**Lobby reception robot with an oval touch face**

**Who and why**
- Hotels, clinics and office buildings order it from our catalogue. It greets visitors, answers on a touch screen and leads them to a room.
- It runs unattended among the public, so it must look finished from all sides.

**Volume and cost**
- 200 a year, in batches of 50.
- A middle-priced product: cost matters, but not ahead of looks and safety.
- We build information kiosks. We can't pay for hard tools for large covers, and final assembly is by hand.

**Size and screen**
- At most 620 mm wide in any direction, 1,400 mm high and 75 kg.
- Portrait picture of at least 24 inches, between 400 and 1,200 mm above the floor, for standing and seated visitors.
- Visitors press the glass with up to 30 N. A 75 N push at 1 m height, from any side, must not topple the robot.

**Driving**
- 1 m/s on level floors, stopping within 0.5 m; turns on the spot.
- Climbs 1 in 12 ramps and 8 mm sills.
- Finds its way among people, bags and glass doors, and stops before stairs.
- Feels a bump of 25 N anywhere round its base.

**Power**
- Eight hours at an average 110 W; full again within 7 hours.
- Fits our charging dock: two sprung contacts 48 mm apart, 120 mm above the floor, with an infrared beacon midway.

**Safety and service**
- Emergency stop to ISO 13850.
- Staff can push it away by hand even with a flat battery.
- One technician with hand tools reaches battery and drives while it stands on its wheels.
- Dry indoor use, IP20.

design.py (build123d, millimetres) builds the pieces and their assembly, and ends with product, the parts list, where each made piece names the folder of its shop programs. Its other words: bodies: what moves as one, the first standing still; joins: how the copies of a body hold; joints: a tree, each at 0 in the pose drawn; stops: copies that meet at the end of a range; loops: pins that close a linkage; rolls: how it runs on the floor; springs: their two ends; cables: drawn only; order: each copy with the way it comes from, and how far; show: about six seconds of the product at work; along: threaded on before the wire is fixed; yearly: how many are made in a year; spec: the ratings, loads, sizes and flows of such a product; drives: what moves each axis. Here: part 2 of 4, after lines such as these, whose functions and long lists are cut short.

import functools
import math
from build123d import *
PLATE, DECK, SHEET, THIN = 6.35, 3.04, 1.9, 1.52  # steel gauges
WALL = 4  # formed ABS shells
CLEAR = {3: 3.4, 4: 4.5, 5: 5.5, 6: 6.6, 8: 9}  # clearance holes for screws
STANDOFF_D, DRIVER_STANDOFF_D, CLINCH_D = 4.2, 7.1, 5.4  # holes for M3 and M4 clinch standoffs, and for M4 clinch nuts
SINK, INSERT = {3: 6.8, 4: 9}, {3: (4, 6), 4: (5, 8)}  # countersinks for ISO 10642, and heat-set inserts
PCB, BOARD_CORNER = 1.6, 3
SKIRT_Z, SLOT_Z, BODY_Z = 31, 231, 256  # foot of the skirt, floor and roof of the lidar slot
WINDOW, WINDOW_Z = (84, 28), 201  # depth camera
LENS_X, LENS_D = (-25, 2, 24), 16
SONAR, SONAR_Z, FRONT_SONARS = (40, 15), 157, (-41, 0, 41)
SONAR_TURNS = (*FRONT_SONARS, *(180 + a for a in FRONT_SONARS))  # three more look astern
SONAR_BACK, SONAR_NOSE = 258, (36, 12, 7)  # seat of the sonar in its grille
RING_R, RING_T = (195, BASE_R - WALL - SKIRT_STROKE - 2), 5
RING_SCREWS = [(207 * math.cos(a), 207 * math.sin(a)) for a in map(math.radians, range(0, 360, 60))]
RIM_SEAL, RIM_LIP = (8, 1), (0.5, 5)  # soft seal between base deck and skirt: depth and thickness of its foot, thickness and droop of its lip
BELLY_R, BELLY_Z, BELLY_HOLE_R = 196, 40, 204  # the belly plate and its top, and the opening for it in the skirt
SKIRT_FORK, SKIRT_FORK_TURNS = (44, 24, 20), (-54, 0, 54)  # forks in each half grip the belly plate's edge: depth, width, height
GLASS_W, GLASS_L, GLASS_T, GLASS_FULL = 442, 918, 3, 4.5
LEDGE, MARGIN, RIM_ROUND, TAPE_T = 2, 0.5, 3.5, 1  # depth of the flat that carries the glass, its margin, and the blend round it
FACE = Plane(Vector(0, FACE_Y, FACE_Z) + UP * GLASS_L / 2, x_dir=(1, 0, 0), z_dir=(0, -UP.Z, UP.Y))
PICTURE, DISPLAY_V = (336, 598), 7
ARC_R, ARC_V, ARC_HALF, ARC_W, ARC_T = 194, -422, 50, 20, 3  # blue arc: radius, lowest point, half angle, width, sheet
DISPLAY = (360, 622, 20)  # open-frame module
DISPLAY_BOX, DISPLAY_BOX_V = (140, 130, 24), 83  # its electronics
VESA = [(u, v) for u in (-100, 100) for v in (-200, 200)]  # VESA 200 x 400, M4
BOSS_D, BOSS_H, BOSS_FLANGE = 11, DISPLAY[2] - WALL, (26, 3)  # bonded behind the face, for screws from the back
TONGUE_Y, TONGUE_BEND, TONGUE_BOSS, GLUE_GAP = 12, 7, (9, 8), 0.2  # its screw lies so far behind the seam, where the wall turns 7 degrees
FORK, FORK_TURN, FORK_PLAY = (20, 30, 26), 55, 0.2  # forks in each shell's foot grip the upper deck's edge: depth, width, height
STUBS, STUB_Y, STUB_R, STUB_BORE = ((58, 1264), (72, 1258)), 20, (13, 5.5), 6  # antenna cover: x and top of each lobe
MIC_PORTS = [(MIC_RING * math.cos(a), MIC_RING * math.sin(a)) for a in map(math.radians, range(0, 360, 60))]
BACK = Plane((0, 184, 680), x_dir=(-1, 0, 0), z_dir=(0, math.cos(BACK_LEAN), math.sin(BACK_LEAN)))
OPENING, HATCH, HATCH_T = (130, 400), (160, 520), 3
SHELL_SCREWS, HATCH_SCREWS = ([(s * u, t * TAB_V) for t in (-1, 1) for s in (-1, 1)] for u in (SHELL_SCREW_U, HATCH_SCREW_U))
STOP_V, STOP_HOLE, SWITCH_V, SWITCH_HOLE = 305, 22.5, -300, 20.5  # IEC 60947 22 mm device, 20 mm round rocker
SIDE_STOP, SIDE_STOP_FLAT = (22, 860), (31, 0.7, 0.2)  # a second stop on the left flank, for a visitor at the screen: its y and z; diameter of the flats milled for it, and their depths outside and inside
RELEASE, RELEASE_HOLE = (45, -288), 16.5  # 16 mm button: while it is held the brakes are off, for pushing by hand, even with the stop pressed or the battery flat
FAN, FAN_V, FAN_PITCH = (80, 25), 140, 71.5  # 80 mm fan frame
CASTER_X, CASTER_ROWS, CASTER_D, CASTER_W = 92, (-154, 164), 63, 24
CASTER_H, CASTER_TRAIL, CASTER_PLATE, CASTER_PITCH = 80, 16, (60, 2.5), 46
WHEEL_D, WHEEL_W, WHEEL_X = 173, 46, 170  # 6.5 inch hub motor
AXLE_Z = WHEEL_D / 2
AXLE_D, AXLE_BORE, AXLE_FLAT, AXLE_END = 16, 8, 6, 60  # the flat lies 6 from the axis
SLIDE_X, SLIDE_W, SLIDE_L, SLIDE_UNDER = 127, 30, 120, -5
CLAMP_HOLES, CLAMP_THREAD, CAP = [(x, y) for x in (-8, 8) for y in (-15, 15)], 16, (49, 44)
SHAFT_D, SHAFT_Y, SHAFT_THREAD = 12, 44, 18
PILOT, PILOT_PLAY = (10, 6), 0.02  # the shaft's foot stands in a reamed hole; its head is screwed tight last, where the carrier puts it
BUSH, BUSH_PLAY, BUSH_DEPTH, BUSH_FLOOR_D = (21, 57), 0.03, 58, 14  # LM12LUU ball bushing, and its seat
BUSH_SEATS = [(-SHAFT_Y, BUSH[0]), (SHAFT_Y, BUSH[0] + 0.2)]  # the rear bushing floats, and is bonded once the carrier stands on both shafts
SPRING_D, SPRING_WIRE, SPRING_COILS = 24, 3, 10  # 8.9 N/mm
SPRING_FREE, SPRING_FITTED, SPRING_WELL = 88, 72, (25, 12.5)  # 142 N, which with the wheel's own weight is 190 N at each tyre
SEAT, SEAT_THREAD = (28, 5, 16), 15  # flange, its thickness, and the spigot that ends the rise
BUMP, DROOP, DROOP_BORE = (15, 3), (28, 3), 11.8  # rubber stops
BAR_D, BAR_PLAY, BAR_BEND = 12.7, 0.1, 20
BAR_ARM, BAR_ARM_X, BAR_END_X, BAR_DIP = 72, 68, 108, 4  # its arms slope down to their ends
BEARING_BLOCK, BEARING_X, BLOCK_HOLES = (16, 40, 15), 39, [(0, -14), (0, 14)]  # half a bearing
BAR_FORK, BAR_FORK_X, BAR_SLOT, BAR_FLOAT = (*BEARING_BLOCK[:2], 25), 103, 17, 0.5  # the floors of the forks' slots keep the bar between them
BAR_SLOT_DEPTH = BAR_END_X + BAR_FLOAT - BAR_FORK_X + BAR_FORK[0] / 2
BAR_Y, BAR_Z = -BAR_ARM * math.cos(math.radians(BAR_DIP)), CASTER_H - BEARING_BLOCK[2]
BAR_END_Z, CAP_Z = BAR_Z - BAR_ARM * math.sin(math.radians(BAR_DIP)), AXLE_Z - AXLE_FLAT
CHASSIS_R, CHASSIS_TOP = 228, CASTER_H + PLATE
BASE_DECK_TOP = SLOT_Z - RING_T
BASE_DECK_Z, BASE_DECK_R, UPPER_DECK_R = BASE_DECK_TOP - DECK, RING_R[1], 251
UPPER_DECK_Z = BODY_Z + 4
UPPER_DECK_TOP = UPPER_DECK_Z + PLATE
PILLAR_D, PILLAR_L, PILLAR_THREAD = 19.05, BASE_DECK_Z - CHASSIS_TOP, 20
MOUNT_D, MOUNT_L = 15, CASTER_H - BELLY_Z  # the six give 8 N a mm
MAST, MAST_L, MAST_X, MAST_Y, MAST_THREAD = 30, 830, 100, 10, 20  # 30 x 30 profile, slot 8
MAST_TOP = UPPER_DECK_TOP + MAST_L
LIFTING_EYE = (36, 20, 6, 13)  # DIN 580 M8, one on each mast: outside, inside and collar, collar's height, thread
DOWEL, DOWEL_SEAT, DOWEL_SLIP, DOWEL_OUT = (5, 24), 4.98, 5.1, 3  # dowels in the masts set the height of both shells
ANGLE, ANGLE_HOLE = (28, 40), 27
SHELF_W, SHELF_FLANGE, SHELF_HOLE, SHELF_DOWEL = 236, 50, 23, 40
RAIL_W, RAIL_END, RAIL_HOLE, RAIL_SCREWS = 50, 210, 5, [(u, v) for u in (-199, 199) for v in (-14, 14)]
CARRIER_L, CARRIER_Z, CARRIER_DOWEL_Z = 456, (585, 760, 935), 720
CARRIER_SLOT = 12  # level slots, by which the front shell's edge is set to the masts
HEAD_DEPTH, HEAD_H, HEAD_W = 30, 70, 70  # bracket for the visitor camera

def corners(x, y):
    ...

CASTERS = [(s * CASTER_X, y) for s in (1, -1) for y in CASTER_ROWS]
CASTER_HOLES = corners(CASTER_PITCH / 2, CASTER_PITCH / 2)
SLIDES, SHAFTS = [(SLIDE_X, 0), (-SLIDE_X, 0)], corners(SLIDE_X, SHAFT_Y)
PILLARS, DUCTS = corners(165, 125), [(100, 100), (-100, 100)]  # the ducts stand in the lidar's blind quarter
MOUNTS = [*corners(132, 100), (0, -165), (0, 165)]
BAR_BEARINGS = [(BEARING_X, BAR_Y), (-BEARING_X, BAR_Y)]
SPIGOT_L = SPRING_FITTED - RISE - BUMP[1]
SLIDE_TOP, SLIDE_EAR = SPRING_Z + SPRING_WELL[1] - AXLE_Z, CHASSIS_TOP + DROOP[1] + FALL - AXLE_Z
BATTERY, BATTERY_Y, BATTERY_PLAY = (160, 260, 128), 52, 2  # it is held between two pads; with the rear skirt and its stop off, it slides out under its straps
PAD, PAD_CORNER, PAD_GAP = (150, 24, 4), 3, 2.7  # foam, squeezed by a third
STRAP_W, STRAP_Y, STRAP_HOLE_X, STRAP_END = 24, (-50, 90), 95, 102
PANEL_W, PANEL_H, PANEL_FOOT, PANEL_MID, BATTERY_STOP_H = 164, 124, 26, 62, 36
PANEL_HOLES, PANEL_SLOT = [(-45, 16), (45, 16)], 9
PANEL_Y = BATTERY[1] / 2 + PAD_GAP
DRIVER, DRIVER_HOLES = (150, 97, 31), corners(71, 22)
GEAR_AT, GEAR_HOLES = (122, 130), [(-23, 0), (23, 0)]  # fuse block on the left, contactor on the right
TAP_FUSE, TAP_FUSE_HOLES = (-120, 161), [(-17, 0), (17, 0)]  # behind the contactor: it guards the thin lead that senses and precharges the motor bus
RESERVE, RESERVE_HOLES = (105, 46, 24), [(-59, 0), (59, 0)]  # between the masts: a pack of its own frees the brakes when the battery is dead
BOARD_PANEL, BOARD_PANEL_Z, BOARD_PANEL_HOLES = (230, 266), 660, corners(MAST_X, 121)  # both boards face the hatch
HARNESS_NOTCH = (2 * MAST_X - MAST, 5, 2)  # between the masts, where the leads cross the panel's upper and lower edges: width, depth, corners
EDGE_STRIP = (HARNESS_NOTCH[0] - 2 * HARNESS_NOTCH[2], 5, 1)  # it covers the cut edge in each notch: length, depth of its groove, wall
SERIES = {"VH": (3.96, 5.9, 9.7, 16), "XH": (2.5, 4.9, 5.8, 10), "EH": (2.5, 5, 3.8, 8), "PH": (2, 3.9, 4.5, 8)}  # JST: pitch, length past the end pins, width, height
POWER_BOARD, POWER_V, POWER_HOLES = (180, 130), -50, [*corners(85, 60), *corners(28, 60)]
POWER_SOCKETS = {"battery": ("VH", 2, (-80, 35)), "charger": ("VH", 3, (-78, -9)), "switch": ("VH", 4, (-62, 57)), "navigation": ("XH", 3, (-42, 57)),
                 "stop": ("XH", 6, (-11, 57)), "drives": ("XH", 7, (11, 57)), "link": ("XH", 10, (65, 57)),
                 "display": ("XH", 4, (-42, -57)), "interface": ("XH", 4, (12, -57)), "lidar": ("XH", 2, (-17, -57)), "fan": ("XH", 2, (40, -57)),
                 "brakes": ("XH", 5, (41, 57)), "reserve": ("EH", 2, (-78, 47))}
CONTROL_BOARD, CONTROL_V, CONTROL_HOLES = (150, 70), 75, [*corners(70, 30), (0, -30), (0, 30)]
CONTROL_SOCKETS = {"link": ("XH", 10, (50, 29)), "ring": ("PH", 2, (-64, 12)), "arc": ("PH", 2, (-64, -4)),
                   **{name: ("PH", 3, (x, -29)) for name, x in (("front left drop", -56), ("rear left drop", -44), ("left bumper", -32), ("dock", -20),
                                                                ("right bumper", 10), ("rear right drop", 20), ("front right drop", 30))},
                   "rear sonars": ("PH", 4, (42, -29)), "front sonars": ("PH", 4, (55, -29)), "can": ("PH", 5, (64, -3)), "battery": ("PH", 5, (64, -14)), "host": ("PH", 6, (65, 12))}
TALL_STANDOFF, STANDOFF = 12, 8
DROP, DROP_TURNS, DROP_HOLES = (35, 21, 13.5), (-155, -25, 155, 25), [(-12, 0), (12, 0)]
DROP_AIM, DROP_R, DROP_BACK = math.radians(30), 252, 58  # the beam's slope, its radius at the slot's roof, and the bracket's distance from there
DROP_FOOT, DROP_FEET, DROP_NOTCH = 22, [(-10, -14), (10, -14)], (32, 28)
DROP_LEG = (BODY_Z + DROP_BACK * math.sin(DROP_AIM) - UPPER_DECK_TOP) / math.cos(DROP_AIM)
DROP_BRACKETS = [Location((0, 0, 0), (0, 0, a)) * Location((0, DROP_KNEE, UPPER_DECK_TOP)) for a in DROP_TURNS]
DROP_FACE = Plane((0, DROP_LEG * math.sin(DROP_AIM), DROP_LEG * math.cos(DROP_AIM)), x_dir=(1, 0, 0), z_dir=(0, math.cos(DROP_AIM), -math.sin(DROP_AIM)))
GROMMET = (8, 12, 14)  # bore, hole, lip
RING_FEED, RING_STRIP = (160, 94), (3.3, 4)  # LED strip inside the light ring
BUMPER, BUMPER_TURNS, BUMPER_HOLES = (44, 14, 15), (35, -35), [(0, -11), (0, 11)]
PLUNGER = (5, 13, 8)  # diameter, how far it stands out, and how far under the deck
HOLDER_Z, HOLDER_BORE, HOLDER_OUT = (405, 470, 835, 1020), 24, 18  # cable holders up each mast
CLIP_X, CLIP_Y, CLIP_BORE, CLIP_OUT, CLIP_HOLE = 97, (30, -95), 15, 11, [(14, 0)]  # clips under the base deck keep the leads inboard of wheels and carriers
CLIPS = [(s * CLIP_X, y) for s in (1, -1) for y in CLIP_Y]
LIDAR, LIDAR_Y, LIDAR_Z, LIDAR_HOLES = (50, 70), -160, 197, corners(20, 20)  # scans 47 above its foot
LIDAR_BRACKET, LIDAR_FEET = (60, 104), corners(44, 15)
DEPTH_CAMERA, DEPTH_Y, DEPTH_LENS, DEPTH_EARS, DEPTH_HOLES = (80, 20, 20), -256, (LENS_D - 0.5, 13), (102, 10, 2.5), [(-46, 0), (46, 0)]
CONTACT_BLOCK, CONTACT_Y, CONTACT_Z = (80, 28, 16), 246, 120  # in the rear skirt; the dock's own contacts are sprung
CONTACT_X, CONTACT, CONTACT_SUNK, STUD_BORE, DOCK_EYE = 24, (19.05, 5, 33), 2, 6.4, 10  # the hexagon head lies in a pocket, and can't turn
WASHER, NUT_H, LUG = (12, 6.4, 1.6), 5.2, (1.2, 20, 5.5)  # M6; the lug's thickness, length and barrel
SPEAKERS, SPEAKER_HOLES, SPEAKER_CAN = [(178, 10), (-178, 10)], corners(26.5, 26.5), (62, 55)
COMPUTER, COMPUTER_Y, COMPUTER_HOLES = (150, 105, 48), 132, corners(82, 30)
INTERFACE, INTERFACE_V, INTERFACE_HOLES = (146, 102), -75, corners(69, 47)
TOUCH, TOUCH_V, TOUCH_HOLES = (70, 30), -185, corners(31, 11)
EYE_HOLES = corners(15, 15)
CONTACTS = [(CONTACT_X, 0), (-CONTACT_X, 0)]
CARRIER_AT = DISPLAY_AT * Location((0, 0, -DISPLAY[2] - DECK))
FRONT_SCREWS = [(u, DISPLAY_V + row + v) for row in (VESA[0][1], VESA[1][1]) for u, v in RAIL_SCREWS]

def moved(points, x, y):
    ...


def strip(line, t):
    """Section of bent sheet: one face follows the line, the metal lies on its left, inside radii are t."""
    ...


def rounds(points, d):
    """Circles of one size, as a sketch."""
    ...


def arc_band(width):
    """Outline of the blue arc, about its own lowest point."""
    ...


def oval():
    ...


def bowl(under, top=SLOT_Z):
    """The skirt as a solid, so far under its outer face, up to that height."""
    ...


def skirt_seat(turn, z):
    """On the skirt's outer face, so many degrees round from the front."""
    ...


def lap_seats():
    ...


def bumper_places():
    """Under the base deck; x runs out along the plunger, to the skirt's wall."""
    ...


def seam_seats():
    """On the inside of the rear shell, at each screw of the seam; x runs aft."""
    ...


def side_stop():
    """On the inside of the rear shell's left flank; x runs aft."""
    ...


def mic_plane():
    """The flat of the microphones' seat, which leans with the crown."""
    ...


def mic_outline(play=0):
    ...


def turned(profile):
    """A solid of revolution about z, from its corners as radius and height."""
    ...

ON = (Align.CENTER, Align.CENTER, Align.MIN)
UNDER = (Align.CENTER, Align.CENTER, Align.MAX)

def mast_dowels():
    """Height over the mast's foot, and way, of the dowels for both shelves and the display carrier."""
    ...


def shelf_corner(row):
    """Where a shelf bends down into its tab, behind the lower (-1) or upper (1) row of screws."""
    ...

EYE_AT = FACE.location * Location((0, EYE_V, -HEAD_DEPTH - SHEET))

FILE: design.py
def make_display_carrier():
    half, depth = MAST_X + MAST / 2 + THIN, 165
    upright = Plane(CARRIER_AT.inverse() * Plane.YZ.location)
    with BuildPart() as carrier:
        extrude(Plane.XZ * strip([(half, -depth), (half, 0), (-half, 0), (-half, -depth)], THIN), CARRIER_L / 2, both=True)
        with BuildSketch(upright):
            with Locations((MAST_Y + 13, 0)):  # the cheeks end upright, along the mast
                Rectangle(CARRIER_L, MAST_TOP, align=(Align.MIN, Align.MIN))
            with Locations(*[(MAST_Y, z) for z in CARRIER_Z]):
                SlotOverall(CARRIER_SLOT, CLEAR[6])
            with Locations((MAST_Y + 13, CARRIER_DOWEL_Z)):  # it slides onto the dowels
                SlotOverall(26 + CARRIER_SLOT, DOWEL_SLIP)
                Rectangle(8, 8, rotation=45)
            for y, z, d in ((-61, 600, 70), (-51, 715, 50), (-41, 820, 30)):
                add(rounds([(y, z)], d))
        extrude(amount=half + 1, both=True, mode=Mode.SUBTRACT)
        with BuildSketch():
            with Locations((0, DISPLAY_BOX_V)):
                RectangleRounded(DISPLAY_BOX[0] + 6, DISPLAY_BOX[1] + 6, 6)
            add(rounds(VESA, CLEAR[4]))
            add(rounds(moved(INTERFACE_HOLES, 0, INTERFACE_V) + moved(TOUCH_HOLES, 0, TOUCH_V), STANDOFF_D))
        extrude(amount=-THIN, mode=Mode.SUBTRACT)
    return carrier.part


def make_display_rail():
    with BuildPart() as rail:
        with BuildSketch():
            RectangleRounded(2 * RAIL_END, RAIL_W, 4)
            add(rounds([(u, 0) for u, _ in VESA[::2]], CLEAR[4]) + rounds(RAIL_SCREWS, RAIL_HOLE), mode=Mode.SUBTRACT)
        extrude(amount=DECK)
    return rail.part


def make_board_panel():
    width, depth, corner = HARNESS_NOTCH
    with BuildPart() as panel:
        with BuildSketch() as outline:
            RectangleRounded(*BOARD_PANEL, 6)
            with GridLocations(0, BOARD_PANEL[1], 1, 2):
                Rectangle(width, 2 * depth, mode=Mode.SUBTRACT)
            fillet([v for v in outline.vertices() if abs(v.X) < MAST_X], corner)
            add(rounds(BOARD_PANEL_HOLES, CLEAR[6]), mode=Mode.SUBTRACT)
            add(rounds(moved(POWER_HOLES, 0, POWER_V) + moved(CONTROL_HOLES, 0, CONTROL_V), STANDOFF_D), mode=Mode.SUBTRACT)
        extrude(amount=SHEET)
    return panel.part


# ================================================================ suspension
def slide_profile():
    """Aft and up, from the axle."""
    lug = CAP[1] / 2
    half = [(lug, SLIDE_UNDER), (lug, SLIDE_EAR), (SLIDE_L / 2, SLIDE_EAR), (SLIDE_L / 2, SLIDE_TOP)]
    with BuildSketch(mode=Mode.PRIVATE) as profile:
        Polygon(*half, *[(-y, z) for y, z in reversed(half)], align=None)
        fillet([v for v in profile.vertices() if abs(v.X) < SHAFT_Y and v.Y > SLIDE_UNDER + 1], 6)
        with Locations((0, -10)):
            SlotCenterToCenter(20, AXLE_D + 0.04, rotation=90, mode=Mode.SUBTRACT)
    return profile.sketch


def make_wheel_carrier():
    with BuildPart() as carrier:
        extrude(Plane.YZ * slide_profile(), SLIDE_W / 2, both=True)
        for y, d in BUSH_SEATS:
            with Locations((0, y, SLIDE_TOP)):
                CounterSinkHole(d / 2, d / 2 + 0.5, BUSH_DEPTH, 90)
                Hole(BUSH_FLOOR_D / 2)
        with Locations((0, 0, SLIDE_TOP)):
            Hole(SPRING_WELL[0] / 2, SPRING_WELL[1])
        with Locations(*[(x, y, SLIDE_UNDER) for x, y in CLAMP_HOLES]):
            Hole(2.5, CLAMP_THREAD)
            Hole(2.1, CLAMP_THREAD + 4)
    return carrier.part


CAP_FORK_HOLES = moved(BLOCK_HOLES, BAR_FORK_X - SLIDE_X, 0)


def make_axle_cap():  # four screws at 2.2 N m press it on the axle's flat with 8.8 kN, which holds 65 N m; its inner end carries the bar's fork
    with BuildPart() as cap:
        with BuildSketch():
            with Locations(((SLIDE_W - CAP[0]) / 2, 0)):
                RectangleRounded(*CAP, 3)
            add(rounds(CLAMP_HOLES, CLEAR[5]) + rounds(CAP_FORK_HOLES, 5), mode=Mode.SUBTRACT)
        extrude(amount=-PLATE)
    return cap.part


def make_anti_roll_bar():
    half = [(BAR_ARM_X, 0), (BAR_ARM_X, BAR_ARM), (BAR_END_X, BAR_ARM)]
    with BuildPart() as bar:
        with BuildLine() as path:
            FilletPolyline(*[(-x, y) for x, y in reversed(half)], *half, radius=BAR_BEND)
        with BuildSketch(Plane((-BAR_END_X, BAR_ARM, 0), z_dir=(1, 0, 0))):
            Circle(BAR_D / 2)
        sweep(path=path.wire())
        chamfer([e for end in bar.faces().filter_by(GeomType.PLANE) for e in end.edges()], 0.5)
    return bar.part


def bearing_profile():
    """Aft and up, from the bar's axis."""
    with BuildSketch(mode=Mode.PRIVATE) as profile:
        Rectangle(*BEARING_BLOCK[1:], align=(Align.CENTER, Align.MIN))
        Circle((BAR_D + BAR_PLAY) / 2, mode=Mode.SUBTRACT)
    return profile.sketch


def bar_fork_profile():
    """Aft and up, from the bar's end."""
    with BuildSketch(mode=Mode.PRIVATE) as profile:
        with Locations((0, CAP_Z - PLATE - BAR_END_Z)):
            Rectangle(*BAR_FORK[1:], align=(Align.CENTER, Align.MAX))
    return profile.sketch


def bar_slot():
    with BuildSketch(mode=Mode.PRIVATE) as slot:
        SlotOverall(BAR_SLOT, BAR_D + BAR_PLAY)
    return slot.sketch


def bar_block(profile):
    with BuildPart(mode=Mode.PRIVATE) as block:
        extrude(Plane.YZ * profile, BEARING_BLOCK[0] / 2, both=True)
        with Locations(*BLOCK_HOLES):
            Hole(CLEAR[5] / 2)
    return block.part


def make_bar_bearing():
    return bar_block(bearing_profile())


def make_bar_fork():
    with BuildPart() as fork:
        add(bar_block(bar_fork_profile()))
        extrude(Plane.YZ.offset(BAR_FORK[0] / 2) * bar_slot(), -BAR_SLOT_DEPTH, mode=Mode.SUBTRACT)
    return fork.part


def make_spring_seat():
    with BuildPart() as seat:
        Cylinder(SEAT[0] / 2, SEAT[1], align=ON)
        Cylinder(SEAT[2] / 2, SPIGOT_L, align=UNDER)
        ends = seat.edges().filter_by(GeomType.CIRCLE).sort_by(Axis.Z)
        chamfer([ends[0], ends[-1]], 0.5)
        with Locations((0, 0, SEAT[1])):
            Hole(3, SEAT_THREAD)
            Hole(2.5, SEAT_THREAD + 5)
    return seat.part


def tube(d, bore, length):
    with BuildPart(mode=Mode.PRIVATE) as piece:
        Cylinder(d / 2, length, align=ON)
        Hole(bore / 2)
    return piece.part


def make_spring():
    return tube(SPRING_D, SPRING_D - 2 * SPRING_WIRE, SPRING_FITTED)


def make_bump_stop():
    with BuildPart() as pad:
        Cylinder(BUMP[0] / 2, BUMP[1], align=ON)
    return pad.part


def make_droop_stop():
    return tube(DROOP[0], DROOP_BORE, DROOP[1])


# ================================================================ brackets and boards
def make_battery_strap():
    side, top = BATTERY[0] / 2 + BATTERY_PLAY, BATTERY[2] + BATTERY_PLAY
    with BuildPart() as strap:
        extrude(Plane.XZ * strip([(-STRAP_END, 0), (-side, 0), (-side, top), (side, top), (side, 0), (STRAP_END, 0)], SHEET), STRAP_W / 2, both=True)
        with Locations((-STRAP_HOLE_X, 0), (STRAP_HOLE_X, 0)):
            Hole(CLEAR[5] / 2)
    return strap.part


def make_battery_pad():
    with BuildPart() as pad:
        with BuildSketch():
            RectangleRounded(*PAD[:2], PAD_CORNER)
        extrude(amount=PAD[2])
    return pad.part


PANEL_FACE = Plane((0, SHEET, PANEL_MID), x_dir=(-1, 0, 0), z_dir=(0, 1, 0))


def battery_end(height):
    """An angle that presses a pad on the battery; its slots take up the pack's tolerance."""
    with BuildPart(mode=Mode.PRIVATE) as angle:
        extrude(Plane.YZ * strip([(0, height), (0, 0), (PANEL_FOOT, 0)], SHEET), PANEL_W / 2, both=True)
        with BuildSketch(), Locations(*PANEL_HOLES):
            SlotOverall(PANEL_SLOT, CLEAR[5], rotation=90)
        extrude(amount=SHEET, mode=Mode.SUBTRACT)
    return angle.part


def make_end_panel():
    """Ahead of the battery; it carries the motor driver."""
    with BuildPart() as panel:
        add(battery_end(PANEL_H))
        extrude(PANEL_FACE * rounds(DRIVER_HOLES, DRIVER_STANDOFF_D), -SHEET, mode=Mode.SUBTRACT)
    return panel.part


def make_battery_stop():
    return battery_end(BATTERY_STOP_H)


def make_drop_bracket():
    leg = Vector(math.sin(DROP_AIM), math.cos(DROP_AIM)) * (DROP_LEG + DROP[1] / 2)
    with BuildPart() as bracket:
        extrude(Plane.YZ * strip([(-DROP_FOOT, 0), (0, 0), leg], SHEET), DROP[0] / 2, both=True)
        with Locations(*DROP_FEET, *[DROP_FACE * Location(p) for p in DROP_HOLES]):
            Hole(CLEAR[3] / 2, 2 * SHEET)
    return bracket.part


def make_lidar_bracket():
    side, end, rise = LIDAR_BRACKET[0] / 2, LIDAR_BRACKET[1] / 2, BASE_DECK_Z - LIDAR_Z
    with BuildPart() as bracket:
        extrude(Plane.XZ * strip([(end, rise), (side, rise), (side, 0), (-side, 0), (-side, rise), (-end, rise)], SHEET), LIDAR[0] / 2 + 1, both=True)
        for points, d in ((LIDAR_HOLES + LIDAR_FEET, CLEAR[3]), ([(0, 0)], 28)):
            with Locations(*points):
                Hole(d / 2)
    return bracket.part


def make_contact_block():
    """A plug for the rear skirt's window, on a flange that follows the inside of the wall; its origin is on the robot's axis."""
    length, width, depth = CONTACT_BLOCK
    back = Plane((0, CONTACT_Y, CONTACT_Z), x_dir=(1, 0, 0), z_dir=(0, 1, 0))
    with BuildPart() as block:
        with BuildSketch(back):
            SlotOverall(length + 12, width + 12)
        extrude(amount=30)
        add(bowl(WALL + 0.05), mode=Mode.INTERSECT)
        with BuildSketch(back):
            SlotOverall(length - 0.6, width - 0.6)
        extrude(amount=depth)
        extrude(back * (rounds(CONTACTS, STUD_BORE) + rounds([(0, 0)], DOCK_EYE + 0.4)), depth, mode=Mode.SUBTRACT)
        with BuildSketch(back.offset(depth)), Locations(*CONTACTS):
            RegularPolygon(CONTACT[0] / 2 + 0.15, 6, major_radius=False)
        extrude(amount=-CONTACT_SUNK, mode=Mode.SUBTRACT)
    return block.part


CONTACT_THREAD, CONTACT_CHAMFER = 22, 0.7


def make_charge_contact():
    flats, head, length = CONTACT
    with BuildPart() as contact:
        with BuildSketch():
            RegularPolygon(flats / 2, 6, major_radius=False)
        extrude(amount=head)
        Cone(flats / 2 + head - CONTACT_CHAMFER, flats / 2 - CONTACT_CHAMFER, head, align=ON, mode=Mode.INTERSECT)
        Cylinder(3, length, align=UNDER)
        chamfer(contact.edges().sort_by(Axis.Z)[0], CONTACT_CHAMFER)
    return contact.part


def board(size, holes, corner=BOARD_CORNER):
    with BuildPart(mode=Mode.PRIVATE) as laminate:
        with BuildSketch():
            RectangleRounded(*size, corner)
            add(rounds(holes, 3.2), mode=Mode.SUBTRACT)
        extrude(amount=PCB)
    return laminate.part


def make_power_board():
    with BuildPart() as laminate:
        add(board(POWER_BOARD, POWER_HOLES))
        pitch = SERIES["VH"][0]
        for ways, (x, y) in (socket[1:] for socket in POWER_SOCKETS.values() if socket[0] == "VH"):  # pins and peg of the JST VH headers
            with Locations((x, y)), GridLocations(pitch, 0, ways, 1):
                Hole(1.7 / 2)
            with Locations((x - pitch * (ways - 1) / 2 - 1.5, y + 3.4)):
                Hole(1.45 / 2)
    return laminate.part


def make_controller_board():
    return board(CONTROL_BOARD, CONTROL_HOLES)


# ================================================================ bought: fasteners
HEADS = {"ISO4762": {4: (7, 4, 3), 5: (8.5, 5, 4), 6: (10, 6, 5), 8: (13, 8, 6)},  # diameter, height, key
         "ISO7380": {3: (5.7, 1.65, 2), 4: (7.6, 2.2, 2.5), 5: (9.5, 2.75, 3), 6: (10.5, 3.3, 4), 8: (14, 4.4, 5)},
         "ISO7380-2": {6: (13.6, 3.3, 4)},
         "ISO10642": {3: (6.72, 1.86, 2), 4: (8.96, 2.48, 2.5)}}


@functools.cache
def make_screw(name):
    standard, size = name.split(" M")
    d, length = map(int, size.split("x"))
    head, height, key = HEADS[standard][d]
    crown = {"ISO4762": [(d / 2, 0), (head / 2, 0), (head / 2, 0.9 * height), (0.45 * head, height), (0, height)],
             "ISO7380": [(d / 2, 0), (head / 2, 0), (head / 2, 0.15 * height), (0.4 * head, 0.65 * height), (0.62 * key, height), (0, height)],
             "ISO10642": [(d / 2, -height), (head / 2, 0), (0, 0)]}[standard.split("-")[0]]
    with BuildPart() as screw:
        add(turned([(0, -length), (0.38 * d, -length), (d / 2, 0.12 * d - length), *crown]))
        with BuildSketch(Plane.XY.offset(crown[-1][1])):
            RegularPolygon(key / 2, 6, major_radius=False)
        extrude(amount=-0.6 * height, mode=Mode.SUBTRACT)
    return screw.part


def make_nut(flats, height, d, collar=0):
    with BuildPart() as nut:
        with BuildSketch():
            RegularPolygon(flats / 2, 6, major_radius=False)
        extrude(amount=height)
        Cylinder(0.47 * flats, height + collar, align=ON)
        Hole(d / 2)
    return nut.part


def make_washer():
    return tube(*WASHER)


def make_ring_lug():
    t, length, barrel = LUG
    with BuildPart() as lug:
        Cylinder(WASHER[0] / 2, t, align=ON)
        Box(barrel - 1, length / 2 + 1, t, align=(Align.CENTER, Align.MIN, Align.MIN))
        with BuildSketch(Plane.XZ.offset(-length)), Locations((0, t / 2)):
            Circle(barrel / 2)
        extrude(amount=length / 2)
        Hole(WASHER[1] / 2)
    return lug.part


def make_lifting_eye():
    outside, inside, collar, thread = LIFTING_EYE
    with BuildPart() as eye:
        Cylinder(inside / 2, collar, align=ON)
        Cylinder(4, thread, align=UNDER)
        with Locations(Plane.XZ * Location((0, outside / 2 + 0.5))):
            Torus((outside + inside) / 4, (outside - inside) / 4)
    return eye.part


def make_clinch_nut():
    return turned([(2, -0.9), (CLINCH_D / 2, -0.9), (CLINCH_D / 2, 0), (3.95, 0), (3.95, 2), (2, 2)])


def make_standoff(length):
    return tube(STANDOFF_D, 3, length)


def make_driver_standoff():
    return tube(DRIVER_STANDOFF_D, 4, STANDOFF)


def make_insert(d):
    with BuildPart() as insert:
        Cylinder(INSERT[d][0] / 2, INSERT[d][1], align=UNDER)
        Hole(d / 2)
    return insert.part


def make_dowel():
    with BuildPart() as dowel:
        Cylinder(DOWEL[0] / 2, DOWEL[1], align=ON)
        chamfer(dowel.edges().filter_by(GeomType.CIRCLE), 0.5)
    return dowel.part


def make_slot_nut():  # a spring ball keeps it where it is put; the ball isn't drawn
    with BuildPart() as nut:
        with Locations((0, 0, -2.2)):
            Box(14, 16, 3.8, align=UNDER)
            Box(7.8, 16, 1.8, align=ON)
        Hole(3)
    return nut.part


def make_cable_holder():  # its tie is drawn as a ring round the bundle
    with BuildPart() as holder:
        with Locations((0, 0, -2.2)):
            Box(14, 10, 3.8, align=UNDER)
            Box(7.8, 10, 2.2, align=ON)
        Box(16, 10, HOLDER_OUT - HOLDER_BORE / 2 - 0.5, align=ON)
        with BuildSketch(Plane.XZ), Locations((0, HOLDER_OUT)):
            Circle(HOLDER_BORE / 2 + 1.2)
            Circle(HOLDER_BORE / 2, mode=Mode.SUBTRACT)
        extrude(amount=2.4, both=True)
    return holder.part


def make_lead_clip():  # its tie is drawn as a ring
    with BuildPart() as clip:
        with Locations((CLIP_HOLE[0][0] / 2, 0)):
            Box(CLIP_HOLE[0][0] + 10, 10, 3, align=ON)
        with Locations(*CLIP_HOLE):
            Hole(CLEAR[3] / 2)
        with BuildSketch(Plane.XZ), Locations((0, CLIP_OUT)):
            Circle(CLIP_BORE / 2 + 1.2)
            Circle(CLIP_BORE / 2, mode=Mode.SUBTRACT)
        extrude(amount=2.4, both=True)
    return clip.part


def make_skirt_mount():
    with BuildPart() as mount:
        Cylinder(MOUNT_D / 2, MOUNT_L, align=UNDER)
        Cylinder(2, 6, align=ON)
        with Locations(Plane.YX.offset(MOUNT_L)):
            Hole(2, 8)
    return mount.part


def make_linear_shaft():
    with BuildPart() as shaft:
        Cylinder(SHAFT_D / 2, PILLAR_L, align=ON)
        Cylinder((PILOT[0] - PILOT_PLAY) / 2, PILOT[1], align=UNDER)
        ends = shaft.edges().filter_by(GeomType.CIRCLE).sort_by(Axis.Z)
        chamfer([ends[0], ends[-1]], 0.5)
        with Locations(Plane.XY.offset(PILLAR_L), Plane.YX.offset(PILOT[1])):
            Hole(3, SHAFT_THREAD)
    return shaft.part


def make_ball_bushing():
    return tube(BUSH[0] - BUSH_PLAY, SHAFT_D + BUSH_PLAY, BUSH[1])


def make_grommet(t):
    bore, hole, lip = (d / 2 for d in GROMMET)
    return turned([(bore, -1.5), (lip, -1.5), (lip, 0), (hole, 0), (hole, t), (lip, t), (lip, t + 1.5), (bore, t + 1.5)])


def make_edge_strip():  # the sheet's edge lies along x, in the floor of its groove
    length, depth, wall = EDGE_STRIP
    with BuildPart() as edging:
        with BuildSketch(Plane.YZ):
            Circle(SHEET / 2 + wall)
            Rectangle(depth, SHEET + 2 * wall, align=(Align.MAX, Align.CENTER))
            Rectangle(depth, SHEET, align=(Align.MAX, Align.CENTER), mode=Mode.SUBTRACT)
        extrude(amount=length / 2, both=True)
    return edging.part


# ================================================================ bought: hub motor, about z, its axle toward -z
RIM_R, DRUM_R, MAGNET_R, CORE_R, HUB_W = 72, 66, 63, 62.5, WHEEL_W / 2
BEARING, BEARING_Z = (17, 40, 12), (-HUB_W, 7)  # 6203
POLES, TEETH = 30, 27


def make_motor_stator():
    collar, journal = SLIDE_X + SLIDE_W / 2 - WHEEL_X, BEARING[0] / 2 - 0.02
    with BuildPart() as stator:
        add(turned([(AXLE_BORE / 2, -AXLE_END), (AXLE_D / 2 - 0.5, -AXLE_END), (AXLE_D / 2, 0.5 - AXLE_END), (AXLE_D / 2, collar), (11, collar), (11, -HUB_W - 0.2), (journal, -HUB_W - 0.2), (journal, -10.8),
                    (11, -10.8), (11, -2), (38, -2), (38, -10), (CORE_R, -10), (CORE_R, 10), (38, 10), (38, 2), (11, 2), (11, 6.8), (journal, 6.8), (journal, 18.5), (0, 18.5), (0, -5), (AXLE_BORE / 2, -5)]))
        with Locations((0, -AXLE_FLAT, collar)):  # the flat that takes the torque
            Box(AXLE_D, 4, AXLE_END, align=(Align.CENTER, Align.MAX, Align.MAX), mode=Mode.SUBTRACT)
        with PolarLocations(54, TEETH):
            Box(18, 5, 20, mode=Mode.SUBTRACT)
    return stator.part


def make_motor_winding():
    with BuildPart() as winding:
        with Locations((0, 0, -12.5), (0, 0, 12.5)):
            Cylinder(59, 5)
        Hole(44)
        with PolarLocations(52, TEETH):
            Box(12, 4.6, 20)
    return winding.part


def make_motor_encoder():
    with BuildPart() as encoder:
        with Locations((0, 0, -2)):
            Cylinder(36, 5, align=UNDER)
        Hole(14)
    return encoder.part


def make_motor_brake():  # coil and armature; springs press it on the drum's wall when the coil is dead
    return turned([(27, 2), (37.5, 2), (37.5, 18), (27, 18)])


def make_motor_drum():
    seat = BEARING[1] / 2
    return turned([(DRUM_R, -19), (RIM_R, -19), (RIM_R, 21), (60, HUB_W), (0, HUB_W), (0, 20), (15, 20), (15, 19), (seat, 19), (seat, 7), (24, 7), (26, 19), (DRUM_R, 17)])


def make_motor_cover():
    seat = BEARING[1] / 2
    return turned([(seat, -HUB_W), (60, -HUB_W), (RIM_R, -21), (RIM_R, -19), (26, -19), (24, -11), (seat, -11)])


def make_motor_magnets():
    with BuildPart() as magnets:
        Cylinder(DRUM_R, 22)
        Hole(MAGNET_R)
        with PolarLocations(MAGNET_R, POLES):
            Box(4, 1.5, 22, mode=Mode.SUBTRACT)
    return magnets.part


def make_motor_bearing():
    return tube(BEARING[1], BEARING[0], BEARING[2])


def make_tyre():
    with BuildPart() as tyre:
        Cylinder(WHEEL_D / 2, WHEEL_W - 1)
        fillet(tyre.edges().filter_by(GeomType.CIRCLE), 9)
        Hole(RIM_R)
        for z in (-7, 7):
            with BuildSketch(Plane.XY.offset(z)):
                Circle(WHEEL_D)
                Circle(WHEEL_D / 2 - 2, mode=Mode.SUBTRACT)
            extrude(amount=1.2, both=True, mode=Mode.SUBTRACT)
    return tyre.part


# ================================================================ bought: caster, about its swivel, on the floor
RACE_Z = CASTER_H - CASTER_PLATE[1] - 4


def make_caster_plate():
    with BuildPart() as plate:
        with BuildSketch(Plane.XY.offset(CASTER_H)):
            RectangleRounded(CASTER_PLATE[0], CASTER_PLATE[0], 6)
            add(rounds(CASTER_HOLES, CLEAR[5]), mode=Mode.SUBTRACT)
        extrude(amount=-CASTER_PLATE[1])
        add(turned([(0, RACE_Z + 4), (17, RACE_Z + 4), (17, RACE_Z), (5, RACE_Z), (5, RACE_Z - 4.2), (9, RACE_Z - 4.2), (9, RACE_Z - 7), (0, RACE_Z - 7)]))
    return plate.part


def make_caster_fork():
    top, hub = RACE_Z - 0.1, (CASTER_TRAIL, CASTER_D / 2)
    with BuildPart() as fork:
        with Locations((0, 0, top)):
            Cylinder(22, 4, align=UNDER)
            Hole(5.04)
        with BuildSketch(Plane.YZ.offset(CASTER_W / 2 + 1), Plane.YZ.offset(-CASTER_W / 2 - 3.5)):
            Polygon((-14, top - 2), (-14, top - 10), (hub[0] - 6, hub[1] - 3), (hub[0] + 7, hub[1]), (14, top - 2), align=None)
            add(rounds([hub], 14))
        extrude(amount=2.5)
        extrude(Plane.YZ * rounds([hub], 6), CASTER_W / 2 + 4.5, both=True)
    return fork.part


def make_caster_wheel():
    with BuildPart() as wheel:
        Cylinder(CASTER_D / 2, CASTER_W)
        fillet(wheel.edges().filter_by(GeomType.CIRCLE), 5)
        Cylinder(7, CASTER_W + 1.6)
        Hole(3.04)
    return wheel.part


# ================================================================ bought: electrics, with their ports (place and way out)
X, Y, Z = Vector(1, 0, 0), Vector(0, 1, 0), Vector(0, 0, 1)
BATTERY_PORTS = {"plus": ((64, 142, 60), X), "minus": ((64, 142, 76), X), "data": ((-50, 138, 68), Y)}

FUSE_PORTS = {"in": ((-10, 0, 26), Z), "motors": ((10, 6, 26), Z), "logic": ((10, -6, 26), Z)}
CONTACTOR_PORTS = {"in": ((-10, 8, 46), Z), "out": ((10, 8, 46), Z), "coil": ((0, -11, 46), Z)}
CONTACTOR_TAP = ((10, 12.5, 43.5), Y)  # a second lug on its output
TAP_FUSE_PORTS = {"in": ((8, 0, 22), Z), "out": ((-8, 0, 22), Z)}
DRIVER_PORTS = {"right": ((-72, -38, 19), -X), "plus": ((-72, 0, 19), -X), "stop": ((-72, 38, 19), -X), "can": ((-55, 52, 12), Y),
                "left": ((72, -38, 19), X), "minus": ((72, 0, 19), X), "return": ((72, 38, 19), X)}
COMPUTER_PORTS = {name: ((x, -56, 18), -Y) for name, x in (("depth", -60), ("lidar", -36), ("host", -12), ("lan", 12), ("antenna", 36), ("power", 60))}
INTERFACE_PORTS = {name: ((x, y, 12), Z) for name, x, y in (("power", -50, -40), ("left", -25, -40), ("touch", 0, -40), ("right", 25, -40), ("lan", 50, -40),
                                                            ("antenna", -48, 40), ("video", -16, 40), ("eye", 16, 40), ("microphones", 48, 40))}
SONAR_PORTS, DROP_PORT = {"in": ((-12, 0, -9), -Z), "out": ((12, 0, -9), -Z)}, ((DROP[0] / 2, 0, DROP[2] / 2), X)
BUMPER_PORT = ((-BUMPER[0] / 2, 0, PLUNGER[2]), -X)
TOUCH_PORTS = {"usb": ((16, 0, 7), Z), "tail": ((-4, -15, 3), -Y)}
DISPLAY_PORTS = {name: ((u, DISPLAY_BOX_V - 45, -DISPLAY[2] - DISPLAY_BOX[2] - 4), -Z) for name, u in (("video", 16), ("power", 50))}


def sockets(ports, size):
    """A socket behind each port."""
    return [Plane(place, z_dir=way) * Solid.make_box(*size, Plane((-size[0] / 2, -size[1] / 2, -size[2]))) for place, way in ports.values()]


def flanged(base, holes, d, body):
    """A case on a mounting flange."""
    with BuildPart(mode=Mode.PRIVATE) as case:
        with BuildSketch():
            RectangleRounded(*base[:2], 3)
            add(rounds(holes, d), mode=Mode.SUBTRACT)
        extrude(amount=base[2])
        with BuildSketch():
            RectangleRounded(*body[:2], 2)
        extrude(amount=body[2])
    return case.part


def make_battery():  # its SB50 socket and plug are drawn as one
    with BuildPart() as battery:
        Box(*BATTERY, align=ON)
        fillet(battery.edges(), 5)
        add(sockets(BATTERY_PORTS, (14, 14, 8)))
        with Locations((22, BATTERY[1] / 2, 68)):
            Box(80, 20, 36, align=(Align.CENTER, Align.MIN, Align.CENTER))
        with BuildSketch(Plane.XY.offset(105)), Locations((0, BATTERY[1] / 2)):  # handle
            RectangleRounded(120, 80, 16)
            RectangleRounded(100, 60, 8, mode=Mode.SUBTRACT)
        extrude(amount=12)
    return battery.part


def make_fuse_holder():
    with BuildPart() as holder:
        add(flanged((56, 24, 4), GEAR_HOLES, CLEAR[4], (34, 24, 20)))
        add(sockets(FUSE_PORTS, (9, 9, 6)))
    return holder.part


def make_tap_fuse():
    with BuildPart() as holder:
        add(flanged((42, 14, 4), TAP_FUSE_HOLES, CLEAR[4], (25, 14, 18)))
        add(sockets(TAP_FUSE_PORTS, (7, 7, 4)))
    return holder.part


def make_reserve_pack():
    return flanged((130, 30, 2), RESERVE_HOLES, CLEAR[4], RESERVE)


def make_contactor():
    with BuildPart() as contactor:
        add(flanged((56, 36, 4), GEAR_HOLES, CLEAR[4], (34, 36, 40)))
        add(sockets(CONTACTOR_PORTS, (9, 9, 6)))
    return contactor.part


def make_motor_driver():
    with BuildPart() as driver:
        add(flanged((*DRIVER[:2], 3), DRIVER_HOLES, CLEAR[4], (128, DRIVER[1], DRIVER[2])))
        with Locations((0, 0, DRIVER[2])), GridLocations(10, 0, 11, 1):
            Box(6, DRIVER[1], 10, mode=Mode.SUBTRACT)
        add(sockets(DRIVER_PORTS, (14, 14, 8)))
    return driver.part


def make_navigation_computer():
    with BuildPart() as computer:
        add(flanged((176, 76, 2), COMPUTER_HOLES, CLEAR[4], COMPUTER))
        with Locations((0, 0, COMPUTER[2])), GridLocations(10, 0, 14, 1):
            Box(6, COMPUTER[1], 20, mode=Mode.SUBTRACT)
        add(sockets(COMPUTER_PORTS, (13, 13, 4)))
    return computer.part


def make_interface_computer():
    with BuildPart() as computer:
        add(board(INTERFACE, INTERFACE_HOLES))
        Box(50, 44, 16, align=ON)
        with Locations((0, 0, 16)), GridLocations(6, 0, 8, 1):
            Box(4, 44, 22, mode=Mode.SUBTRACT)
        add(sockets(INTERFACE_PORTS, (14, 10, 11)))
    return computer.part


def make_touch_controller():
    with BuildPart() as controller:
        add(board(TOUCH, TOUCH_HOLES, 2))
        with Locations((-4, -12, PCB)):
            Box(40, 6, 3, align=ON)
        with Locations((-8, 3, PCB)):
            Box(12, 12, 1.4, align=ON)
        with Locations((16, 0, PCB)):
            Box(10, 6, 7 - PCB, align=ON)
    return controller.part


def make_display():
    with BuildPart() as display:
        with BuildSketch():
            RectangleRounded(*DISPLAY[:2], 3)
        extrude(amount=-DISPLAY[2])
        Box(*PICTURE, 2, align=UNDER, mode=Mode.SUBTRACT)
        with Locations((0, DISPLAY_BOX_V, -DISPLAY[2])):
            Box(*DISPLAY_BOX, align=UNDER)
        add(sockets(DISPLAY_PORTS, (15, 10, 4)))
        extrude(Plane.XY.offset(-DISPLAY[2]) * rounds(VESA, 4), 9, mode=Mode.SUBTRACT)
    return display.part


def make_lcd_panel():
    with BuildPart() as panel:
        Box(*PICTURE, 2, align=UNDER)
    return panel.part


def make_touch_glass():
    with BuildPart() as glass:
        extrude(oval(), GLASS_T, dir=(0, 0, 1))
        chamfer(glass.edges().group_by(Axis.Z)[-1], 1)
    return glass.part


def make_lidar():
    with BuildPart() as lidar:
        with BuildSketch():
            RectangleRounded(LIDAR[0], LIDAR[0], 4)
        extrude(amount=35)
        Cone(24, 20, LIDAR[1], align=ON)
        extrude(rounds(LIDAR_HOLES, 3), 6, mode=Mode.SUBTRACT)
    return lidar.part


def make_depth_camera():  # it looks along +z from the face of its ears
    with BuildPart() as camera:
        Box(*DEPTH_CAMERA, align=UNDER)
        Box(*DEPTH_EARS, align=UNDER)
        extrude(rounds([(x, 0) for x in LENS_X], DEPTH_LENS[0]), DEPTH_LENS[1])
        with Locations(*DEPTH_HOLES):
            Hole(CLEAR[3] / 2)
    return camera.part


def make_visitor_camera():
    with BuildPart() as camera:
        add(board((38, 38), EYE_HOLES, 2))
        Cylinder(7, HEAD_DEPTH + SHEET - TALL_STANDOFF - LEDGE - 0.5, align=ON)
        Box(9, 5, 5, align=UNDER)
    return camera.part


def make_microphone_array():
    with BuildPart() as array:
        extrude(mic_outline() - rounds(MIC_PORTS, 1), -PCB)
        with Locations((0, 0, -PCB)):
            Box(9, 5, 5, align=UNDER)
            with Locations(*MIC_PORTS):  # each hears through its hole in the board
                Box(4, 3, 1.2, align=UNDER)
    return array.part


def make_sonar():
    with BuildPart() as sonar:
        Box(44, 20, 9, align=UNDER)
        with BuildSketch():
            SlotOverall(SONAR_NOSE[0] - 0.3, SONAR_NOSE[1] - 0.3)
        extrude(amount=SONAR_NOSE[2])
    return sonar.part


def make_drop_sensor():
    with BuildPart() as sensor:
        with BuildSketch():
            RectangleRounded(*DROP[:2], 3)
        extrude(amount=DROP[2])
        with Locations((-6, 0, DROP[2]), (6, 0, DROP[2])):
            Hole(4.5, 1)
        extrude(rounds(DROP_HOLES, 3), 6, mode=Mode.SUBTRACT)
    return sensor.part


def make_dock_receiver():
    return turned([(0, -8), (8, -8), (8, 0), (DOCK_EYE / 2, 0), (DOCK_EYE / 2, CONTACT_BLOCK[2]), (0, CONTACT_BLOCK[2])])


def make_rim_seal():  # its thin lip curves down to meet the skirt aslant, and folds as that gives
    (depth, t), (lip, droop), foot = RIM_SEAL, RIM_LIP, BASE_DECK_R + 0.02
    tip = -skirt_seat(0, SLOT_Z - droop).position.Y - WALL
    with BuildPart() as seal:
        with BuildSketch(Plane.XZ):
            with BuildLine():
                top = TangentArc((foot + t, 0), (tip, -droop), tangent=X)
                under = TangentArc((foot + t, -lip), top @ 1 + (top % 1).cross(Z) * lip, tangent=X)
                Polyline(top @ 0, (foot, 0), (foot, -depth), (foot + t, -depth), under @ 0)
                Line(top @ 1, under @ 1)
            make_face()
        revolve()
    return seal.part


def make_bumper_sensor():  # case and plunger are drawn as one
    d, out, under = PLUNGER
    with BuildPart() as sensor:
        add(flanged((BUMPER[0], 30, 3.5), BUMPER_HOLES, CLEAR[3], BUMPER))
        with Locations(Plane((BUMPER[0] / 2, 0, under), z_dir=X)):
            Cylinder(d / 2, out, align=ON)
        fillet(sensor.edges().filter_by(GeomType.CIRCLE).sort_by(Axis.X)[-1], 2)
    return sensor.part


def make_ring_strip():
    with BuildPart() as lamp:
        with BuildSketch():
            Circle(RING_R[0] - 0.2)
            Circle(RING_R[0] - 0.2 - RING_STRIP[0], mode=Mode.SUBTRACT)
            add(rounds([RING_FEED], 16))
        extrude(amount=RING_STRIP[1])
    return lamp.part


def make_arc_strip():
    with BuildPart() as lamp:
        extrude(arc_band(10), -2)
    return lamp.part


def make_speaker():
    with BuildPart() as speaker:
        add(flanged((66, 66, 2), SPEAKER_HOLES, CLEAR[4], (10, 10, 2)))
        Cylinder(SPEAKER_CAN[0] / 2, SPEAKER_CAN[1], align=ON)
        Cone(28, 8, 12, align=ON, mode=Mode.SUBTRACT)
    return speaker.part


def make_fan():
    size, depth = FAN
    with BuildPart() as fan:
        with BuildSketch():
            RectangleRounded(size, size, 4)
            Circle(38, mode=Mode.SUBTRACT)
            add(rounds(corners(FAN_PITCH / 2, FAN_PITCH / 2), 4.3), mode=Mode.SUBTRACT)
        extrude(amount=-depth)
        Cylinder(16, depth - 2, align=UNDER)
        with PolarLocations(0, 2, 45, 180):
            Box(size - 2, 3, 2, align=UNDER)
        with PolarLocations(25, 7), Locations(Location((0, 0, -13), (40, 0, 0))):
            Box(22, 18, 1.2)
    return fan.part


def make_stop_button():
    return turned([(0, -16), (11, -16), (11, 0), (15, 0), (15, 4), (9, 5), (9, 11), (20, 12), (20, 17), (15, 21), (0, 23)])


def make_stop_contacts():
    with BuildPart() as contacts:
        Cylinder(15, 14, align=UNDER)
        with Locations((0, 0, -14)):
            Box(34, 24, 26, align=UNDER)
        Hole(11, 14)
    return contacts.part


def make_main_switch():
    with BuildPart() as switch:
        add(turned([(0, -22), (8, -22), (8, -16), (10, -16), (10, 0), (11.5, 0), (11.5, 2), (0, 2)]))
        with Locations(Location((0, 0, 2.2), (10, 0, 0))):
            Cylinder(8, 4)
    return switch.part


def make_release_button():
    return turned([(0, -24), (6, -24), (6, -14), (8, -14), (8, 0), (9.5, 0), (9.5, 2), (6, 2), (6, 4), (0, 4)])


def make_antenna():
    with BuildPart() as antenna:
        Cylinder(STUB_BORE / 2 - 0.1, 42, align=UNDER)
    return antenna.part


def make_plug(series, ways):
    """A shrouded, keyed header and its plug, drawn as one"""
    pitch, ends, width, height = SERIES[series]
    size = (pitch * (ways - 1) + ends, width, height)
    with BuildPart() as plug:
        Box(*size, align=ON)
        with Locations((0, -size[1] / 2, size[2])):
            Box(size[0] / 3, 1.6, size[2] / 2, align=UNDER, mode=Mode.SUBTRACT)
    return plug.part


# ================================================================ where everything stands
def facing(point, way, x_dir=None):
    return Plane(point, x_dir=x_dir, z_dir=way).location


def on(place, points, z=0):
    """Seats at those points of a face, heads toward its +z."""
    return [place * Location((x, y, z)) for x, y in points]


def beneath(place, points, z=0):
    """The same, heads toward its -z."""
    return [place * Location((x, y, z), (180, 0, 0)) for x, y in points]


FLOOR, SIDES, MIDDLE = Location(), (1, -1), [(0, 0)]  # the robot's left is +x
CARRIERS = on(FLOOR, SLIDES, AXLE_Z)
WHEELS = [facing((s * WHEEL_X, 0, AXLE_Z), X * s, Y * s) for s in SIDES]
MASTS = [(s * MAST_X, MAST_Y) for s in SIDES]
ANGLES = [Location((x, y + s * MAST / 2, UPPER_DECK_TOP), (0, 0, 90 - 90 * s)) for x, y in MASTS for s in SIDES]
ANGLE_SEATS = [facing((x, y + s * MAST / 2, UPPER_DECK_TOP + ANGLE_HOLE), Y * s, X) for x, y in MASTS for s in SIDES]
SHELF_SEATS = [facing((x, y + MAST / 2, shelf_corner(row).Z - SHELF_HOLE), Y, X) for row in (-1, 1) for x, y in MASTS]
CARRIER_SEATS = [facing((s * (MAST_X + MAST / 2), MAST_Y, z), X * s, Y) for s in SIDES for z in CARRIER_Z]
DOWELS = [facing(Vector(x, y, UPPER_DECK_TOP + z) + out * (MAST / 2 + DOWEL_OUT), -out) for x, y in MASTS for z, way in mast_dowels() for out in [way if way.Y or x > 0 else -way]]
BATTERY_STOP_AT, PANEL_AT = (Location((0, BATTERY_Y + s * PANEL_Y, CHASSIS_TOP), (0, 0, 90 - 90 * s)) for s in SIDES)
BATTERY_AT = Location((0, BATTERY_Y, CHASSIS_TOP))
DRIVER_AT = PANEL_AT * PANEL_FACE.offset(STANDOFF - SHEET).location
BOARD_PANEL_AT = facing((0, MAST_Y + MAST / 2, BOARD_PANEL_Z), Y, -X)
EDGE_STRIPS = [BOARD_PANEL_AT * Location((0, s * (BOARD_PANEL[1] / 2 - HARNESS_NOTCH[1]), SHEET / 2), (0, 0, 90 - 90 * s)) for s in SIDES]
POWER_AT, CONTROL_AT = on(BOARD_PANEL_AT, [(0, POWER_V), (0, CONTROL_V)], STANDOFF)
BOARDS = {"Power board-1": (POWER_AT, POWER_SOCKETS), "Controller board-1": (CONTROL_AT, CONTROL_SOCKETS)}
CAPS = [Location((x, y, CAP_Z), (0, 0, 90 - 90 * s)) for s, (x, y) in zip(SIDES, SLIDES)]
BAR_AT, BAR_ENDS = Location((0, BAR_Y, BAR_Z), (-BAR_DIP, 0, 0)), [Location((s * BAR_FORK_X, 0, BAR_END_Z), (0, 0, 90 + 90 * s)) for s in SIDES]
SKIRT_FORKS = [Location((0, 0, 0), (0, 0, middle + turn)) for middle in (-90, 90) for turn in SKIRT_FORK_TURNS]
CLIP_SEATS = beneath(FLOOR, CLIPS, BASE_DECK_Z)
TAP_FUSE_AT, RESERVE_AT = Location((*TAP_FUSE, CHASSIS_TOP)), Location((0, MAST_Y, UPPER_DECK_TOP))
DROPS = [at * DROP_FACE.location for at in DROP_BRACKETS]
HOLDERS = [facing((s * (MAST_X - MAST / 2), MAST_Y, z), -X * s, Y) for s in SIDES for z in HOLDER_Z]
FUSE_AT, CONTACTOR_AT = (Location((s * GEAR_AT[0], GEAR_AT[1], CHASSIS_TOP)) for s in SIDES)
LIDAR_AT, DEPTH_AT = Location((0, LIDAR_Y, LIDAR_Z)), facing((0, DEPTH_Y, WINDOW_Z), -Y, X)
CONTACT_AT = facing((0, CONTACT_Y, CONTACT_Z), Y, X)
SONARS = [Location((0, 0, 0), (0, 0, a)) * facing((0, -SONAR_BACK, SONAR_Z), -Y, X) for a in SONAR_TURNS]
COMPUTER_AT = Location((0, COMPUTER_Y, shelf_corner(-1).Z))
INTERFACE_AT, TOUCH_AT = (CARRIER_AT * Location((0, v, -STANDOFF), (0, 180, 0)) for v in (INTERFACE_V, TOUCH_V))
VISITOR_AT = EYE_AT * Location((0, 0, TALL_STANDOFF))
MIC_AT = mic_plane().offset(-TAPE_T).location
TONGUES = [seat.offset(-GLUE_GAP).location for seat in seam_seats()]
BOSSES = beneath(FACE.location, FRONT_SCREWS, -LEDGE - WALL)
FRONT_FORKS, REAR_FORKS = ([Location((0, 0, 0), (0, 0, middle + s * FORK_TURN)) for s in SIDES] for middle in (-90, 90))
ARC_AT = FACE.location * Location((0, ARC_V, -LEDGE - WALL - ARC_T))
BACK_AT = BACK.location
FAN_AT, STOP_AT, SWITCH_AT = (BACK_AT * Location((0, v, 0)) for v in (FAN_V, STOP_V, SWITCH_V))
RELEASE_AT = BACK_AT * Location(RELEASE)
SIDE_STOP_AT, SIDE_CONTACTS_AT = (side_stop().offset(z).location for z in (WALL - SIDE_STOP_FLAT[1], SIDE_STOP_FLAT[2]))
ANTENNAS = [Location((x, STUB_Y, top - 3)) for x, top in STUBS]

# Screws that clamp metal to metal without a lock nut get medium thread locker.
# Those that pass through plastic, or end in an insert in it, are bought with a nylon patch and go in dry.
SCREWS = {  # size and seats
    "Caster screw": ("ISO7380 M5x8", [s for x, y in CASTERS for s in beneath(FLOOR, moved(CASTER_HOLES, x, y), CASTER_H - CASTER_PLATE[1])]),
    "Shaft foot screw": ("ISO7380-2 M6x16", beneath(FLOOR, SHAFTS, CASTER_H)),
    "Shaft screw": ("ISO7380 M6x16", on(FLOOR, SHAFTS + SLIDES, BASE_DECK_TOP)),
    "Clamp screw": ("ISO4762 M5x20", [s for at in CARRIERS for s in beneath(at, CLAMP_HOLES, -AXLE_FLAT - PLATE)]),
    "Bar fork screw": ("ISO4762 M5x30", [s for at in CAPS for s in beneath(at, CAP_FORK_HOLES, -PLATE - BAR_FORK[2])]),
    "Bar bearing screw": ("ISO4762 M5x35", [s for x, y in BAR_BEARINGS for s in beneath(FLOOR, moved(BLOCK_HOLES, x, y), BAR_Z - BEARING_BLOCK[2])]),
    "Panel screw": ("ISO7380 M5x8", [s for at in (PANEL_AT, BATTERY_STOP_AT) for s in on(at, PANEL_HOLES, SHEET)]),
    "Strap screw": ("ISO7380 M5x8", on(FLOOR, [(s * STRAP_HOLE_X, y) for y in STRAP_Y for s in SIDES], CHASSIS_TOP + SHEET)),
    "Driver screw": ("ISO7380 M4x8", on(DRIVER_AT, DRIVER_HOLES, 3)),
    "Switchgear screw": ("ISO4762 M4x8", [s for at in (CONTACTOR_AT, FUSE_AT) for s in on(at, GEAR_HOLES, 4)] + on(TAP_FUSE_AT, TAP_FUSE_HOLES, 4)),
    "Reserve screw": ("ISO7380 M4x8", on(RESERVE_AT, RESERVE_HOLES, 2)),
    "Power board screw": ("ISO7380 M3x6", on(POWER_AT, POWER_HOLES, PCB)),
    "Controller screw": ("ISO7380 M3x6", on(CONTROL_AT, CONTROL_HOLES, PCB)),
    "Board panel screw": ("ISO7380 M6x10", on(BOARD_PANEL_AT, BOARD_PANEL_HOLES, SHEET)),
    "Drop sensor screw": ("ISO7380 M3x6", [s for at in DROPS for s in beneath(at, DROP_HOLES, -SHEET)]),
    "Drop bracket screw": ("ISO7380 M3x8", [s for at in DROP_BRACKETS for s in on(at, DROP_FEET, SHEET)]),
    "Bumper sensor screw": ("ISO7380 M3x6", [s for at in bumper_places() for s in on(at, BUMPER_HOLES, 3.5)]),
    "Clip screw": ("ISO7380 M3x6", [s for at in CLIP_SEATS for s in on(at, CLIP_HOLE, 3)]),
    "Pillar screw": ("ISO4762 M8x20", beneath(FLOOR, PILLARS, CASTER_H)),
    "Post bolt": ("ISO4762 M8x60", on(FLOOR, PILLARS, UPPER_DECK_TOP)),
    "Lidar screw": ("ISO7380 M3x6", beneath(LIDAR_AT, LIDAR_HOLES, -SHEET)),
    "Lidar bracket screw": ("ISO7380 M3x6", beneath(FLOOR, moved(LIDAR_FEET, 0, LIDAR_Y), BASE_DECK_Z - SHEET)),
    "Depth camera screw": ("ISO7380 M3x8", beneath(DEPTH_AT, DEPTH_HOLES, -DEPTH_EARS[2])),
    "Ring screw": ("ISO7380 M3x8", on(FLOOR, RING_SCREWS, SLOT_Z)),
    "Mast screw": ("ISO7380 M8x20", beneath(FLOOR, MASTS, UPPER_DECK_Z)),
    "Angle foot screw": ("ISO7380 M6x10", [s for at in ANGLES for s in on(at, [(0, ANGLE_HOLE)], DECK)]),
    "Angle screw": ("ISO7380 M6x10", [s for at in ANGLE_SEATS for s in on(at, MIDDLE, DECK)]),
    "Shelf screw": ("ISO7380 M6x10", [s for at in SHELF_SEATS for s in on(at, MIDDLE, SHEET)]),
    "Carrier screw": ("ISO7380 M6x10", [s for at in CARRIER_SEATS for s in on(at, MIDDLE, THIN)]),
    "Speaker screw": ("ISO7380 M4x8", [s for x, y in SPEAKERS for s in on(FLOOR, moved(SPEAKER_HOLES, x, y), UPPER_DECK_TOP + 2)]),
    "Computer screw": ("ISO7380 M4x8", on(COMPUTER_AT, COMPUTER_HOLES, 2)),
    "Display screw": ("ISO7380 M4x12", beneath(CARRIER_AT, VESA, -THIN)),
    "Interface screw": ("ISO7380 M3x6", on(INTERFACE_AT, INTERFACE_HOLES, PCB) + on(TOUCH_AT, TOUCH_HOLES, PCB)),
    "Head screw": ("ISO7380 M3x6", on(VISITOR_AT, EYE_HOLES, PCB)),
    "Front shell screw": ("ISO7380 M4x10", [s for at in BOSSES for s in on(at, MIDDLE, BOSS_H + DECK)]),
    "Seam screw": ("ISO10642 M3x10", [seat.offset(WALL - 0.02).location for seat in seam_seats()]),
    "Rear shell screw": ("ISO10642 M4x10", on(BACK_AT, SHELL_SCREWS, -0.02)),
    "Hatch screw": ("ISO7380 M4x12", on(BACK_AT, HATCH_SCREWS, HATCH_T)),
    "Fan screw": ("ISO7380 M4x35", on(FAN_AT, corners(FAN_PITCH / 2, FAN_PITCH / 2), HATCH_T)),
    "Belly screw": ("ISO7380 M4x10", beneath(FLOOR, MOUNTS, BELLY_Z - DECK)),
    "Skirt screw": ("ISO10642 M4x12", [seat * Location((0, 0, -0.02)) for seat in lap_seats()]),
}


def screws(name):
    size, seats = SCREWS[name]
    return [seat * make_screw(size) for seat in seats]


def copies(piece, places):
    return [place * piece for place in places]


def headers(series, ways):
    """The board and the place of each socket of that kind."""
    return [(name, at * Location((x, y, PCB))) for name, (at, table) in BOARDS.items() for *kind, (x, y) in table.values() if kind == [series, ways]]


def plugs(series, ways):
    return copies(make_plug(series, ways), [place for _, place in headers(series, ways)])


# ================================================================ harness
def port(at, place, way=Z, body="body"):
    """The mouth of a socket or terminal, and the way out of it."""
    mouth = Plane(at * Plane(place, z_dir=way).location)
    return body, mouth.origin, mouth.z_dir


def board_port(at, socket, pin):
    series, _, (x, y) = socket
    return port(at, (x + SERIES[series][0] * pin, y, PCB + SERIES[series][3]))
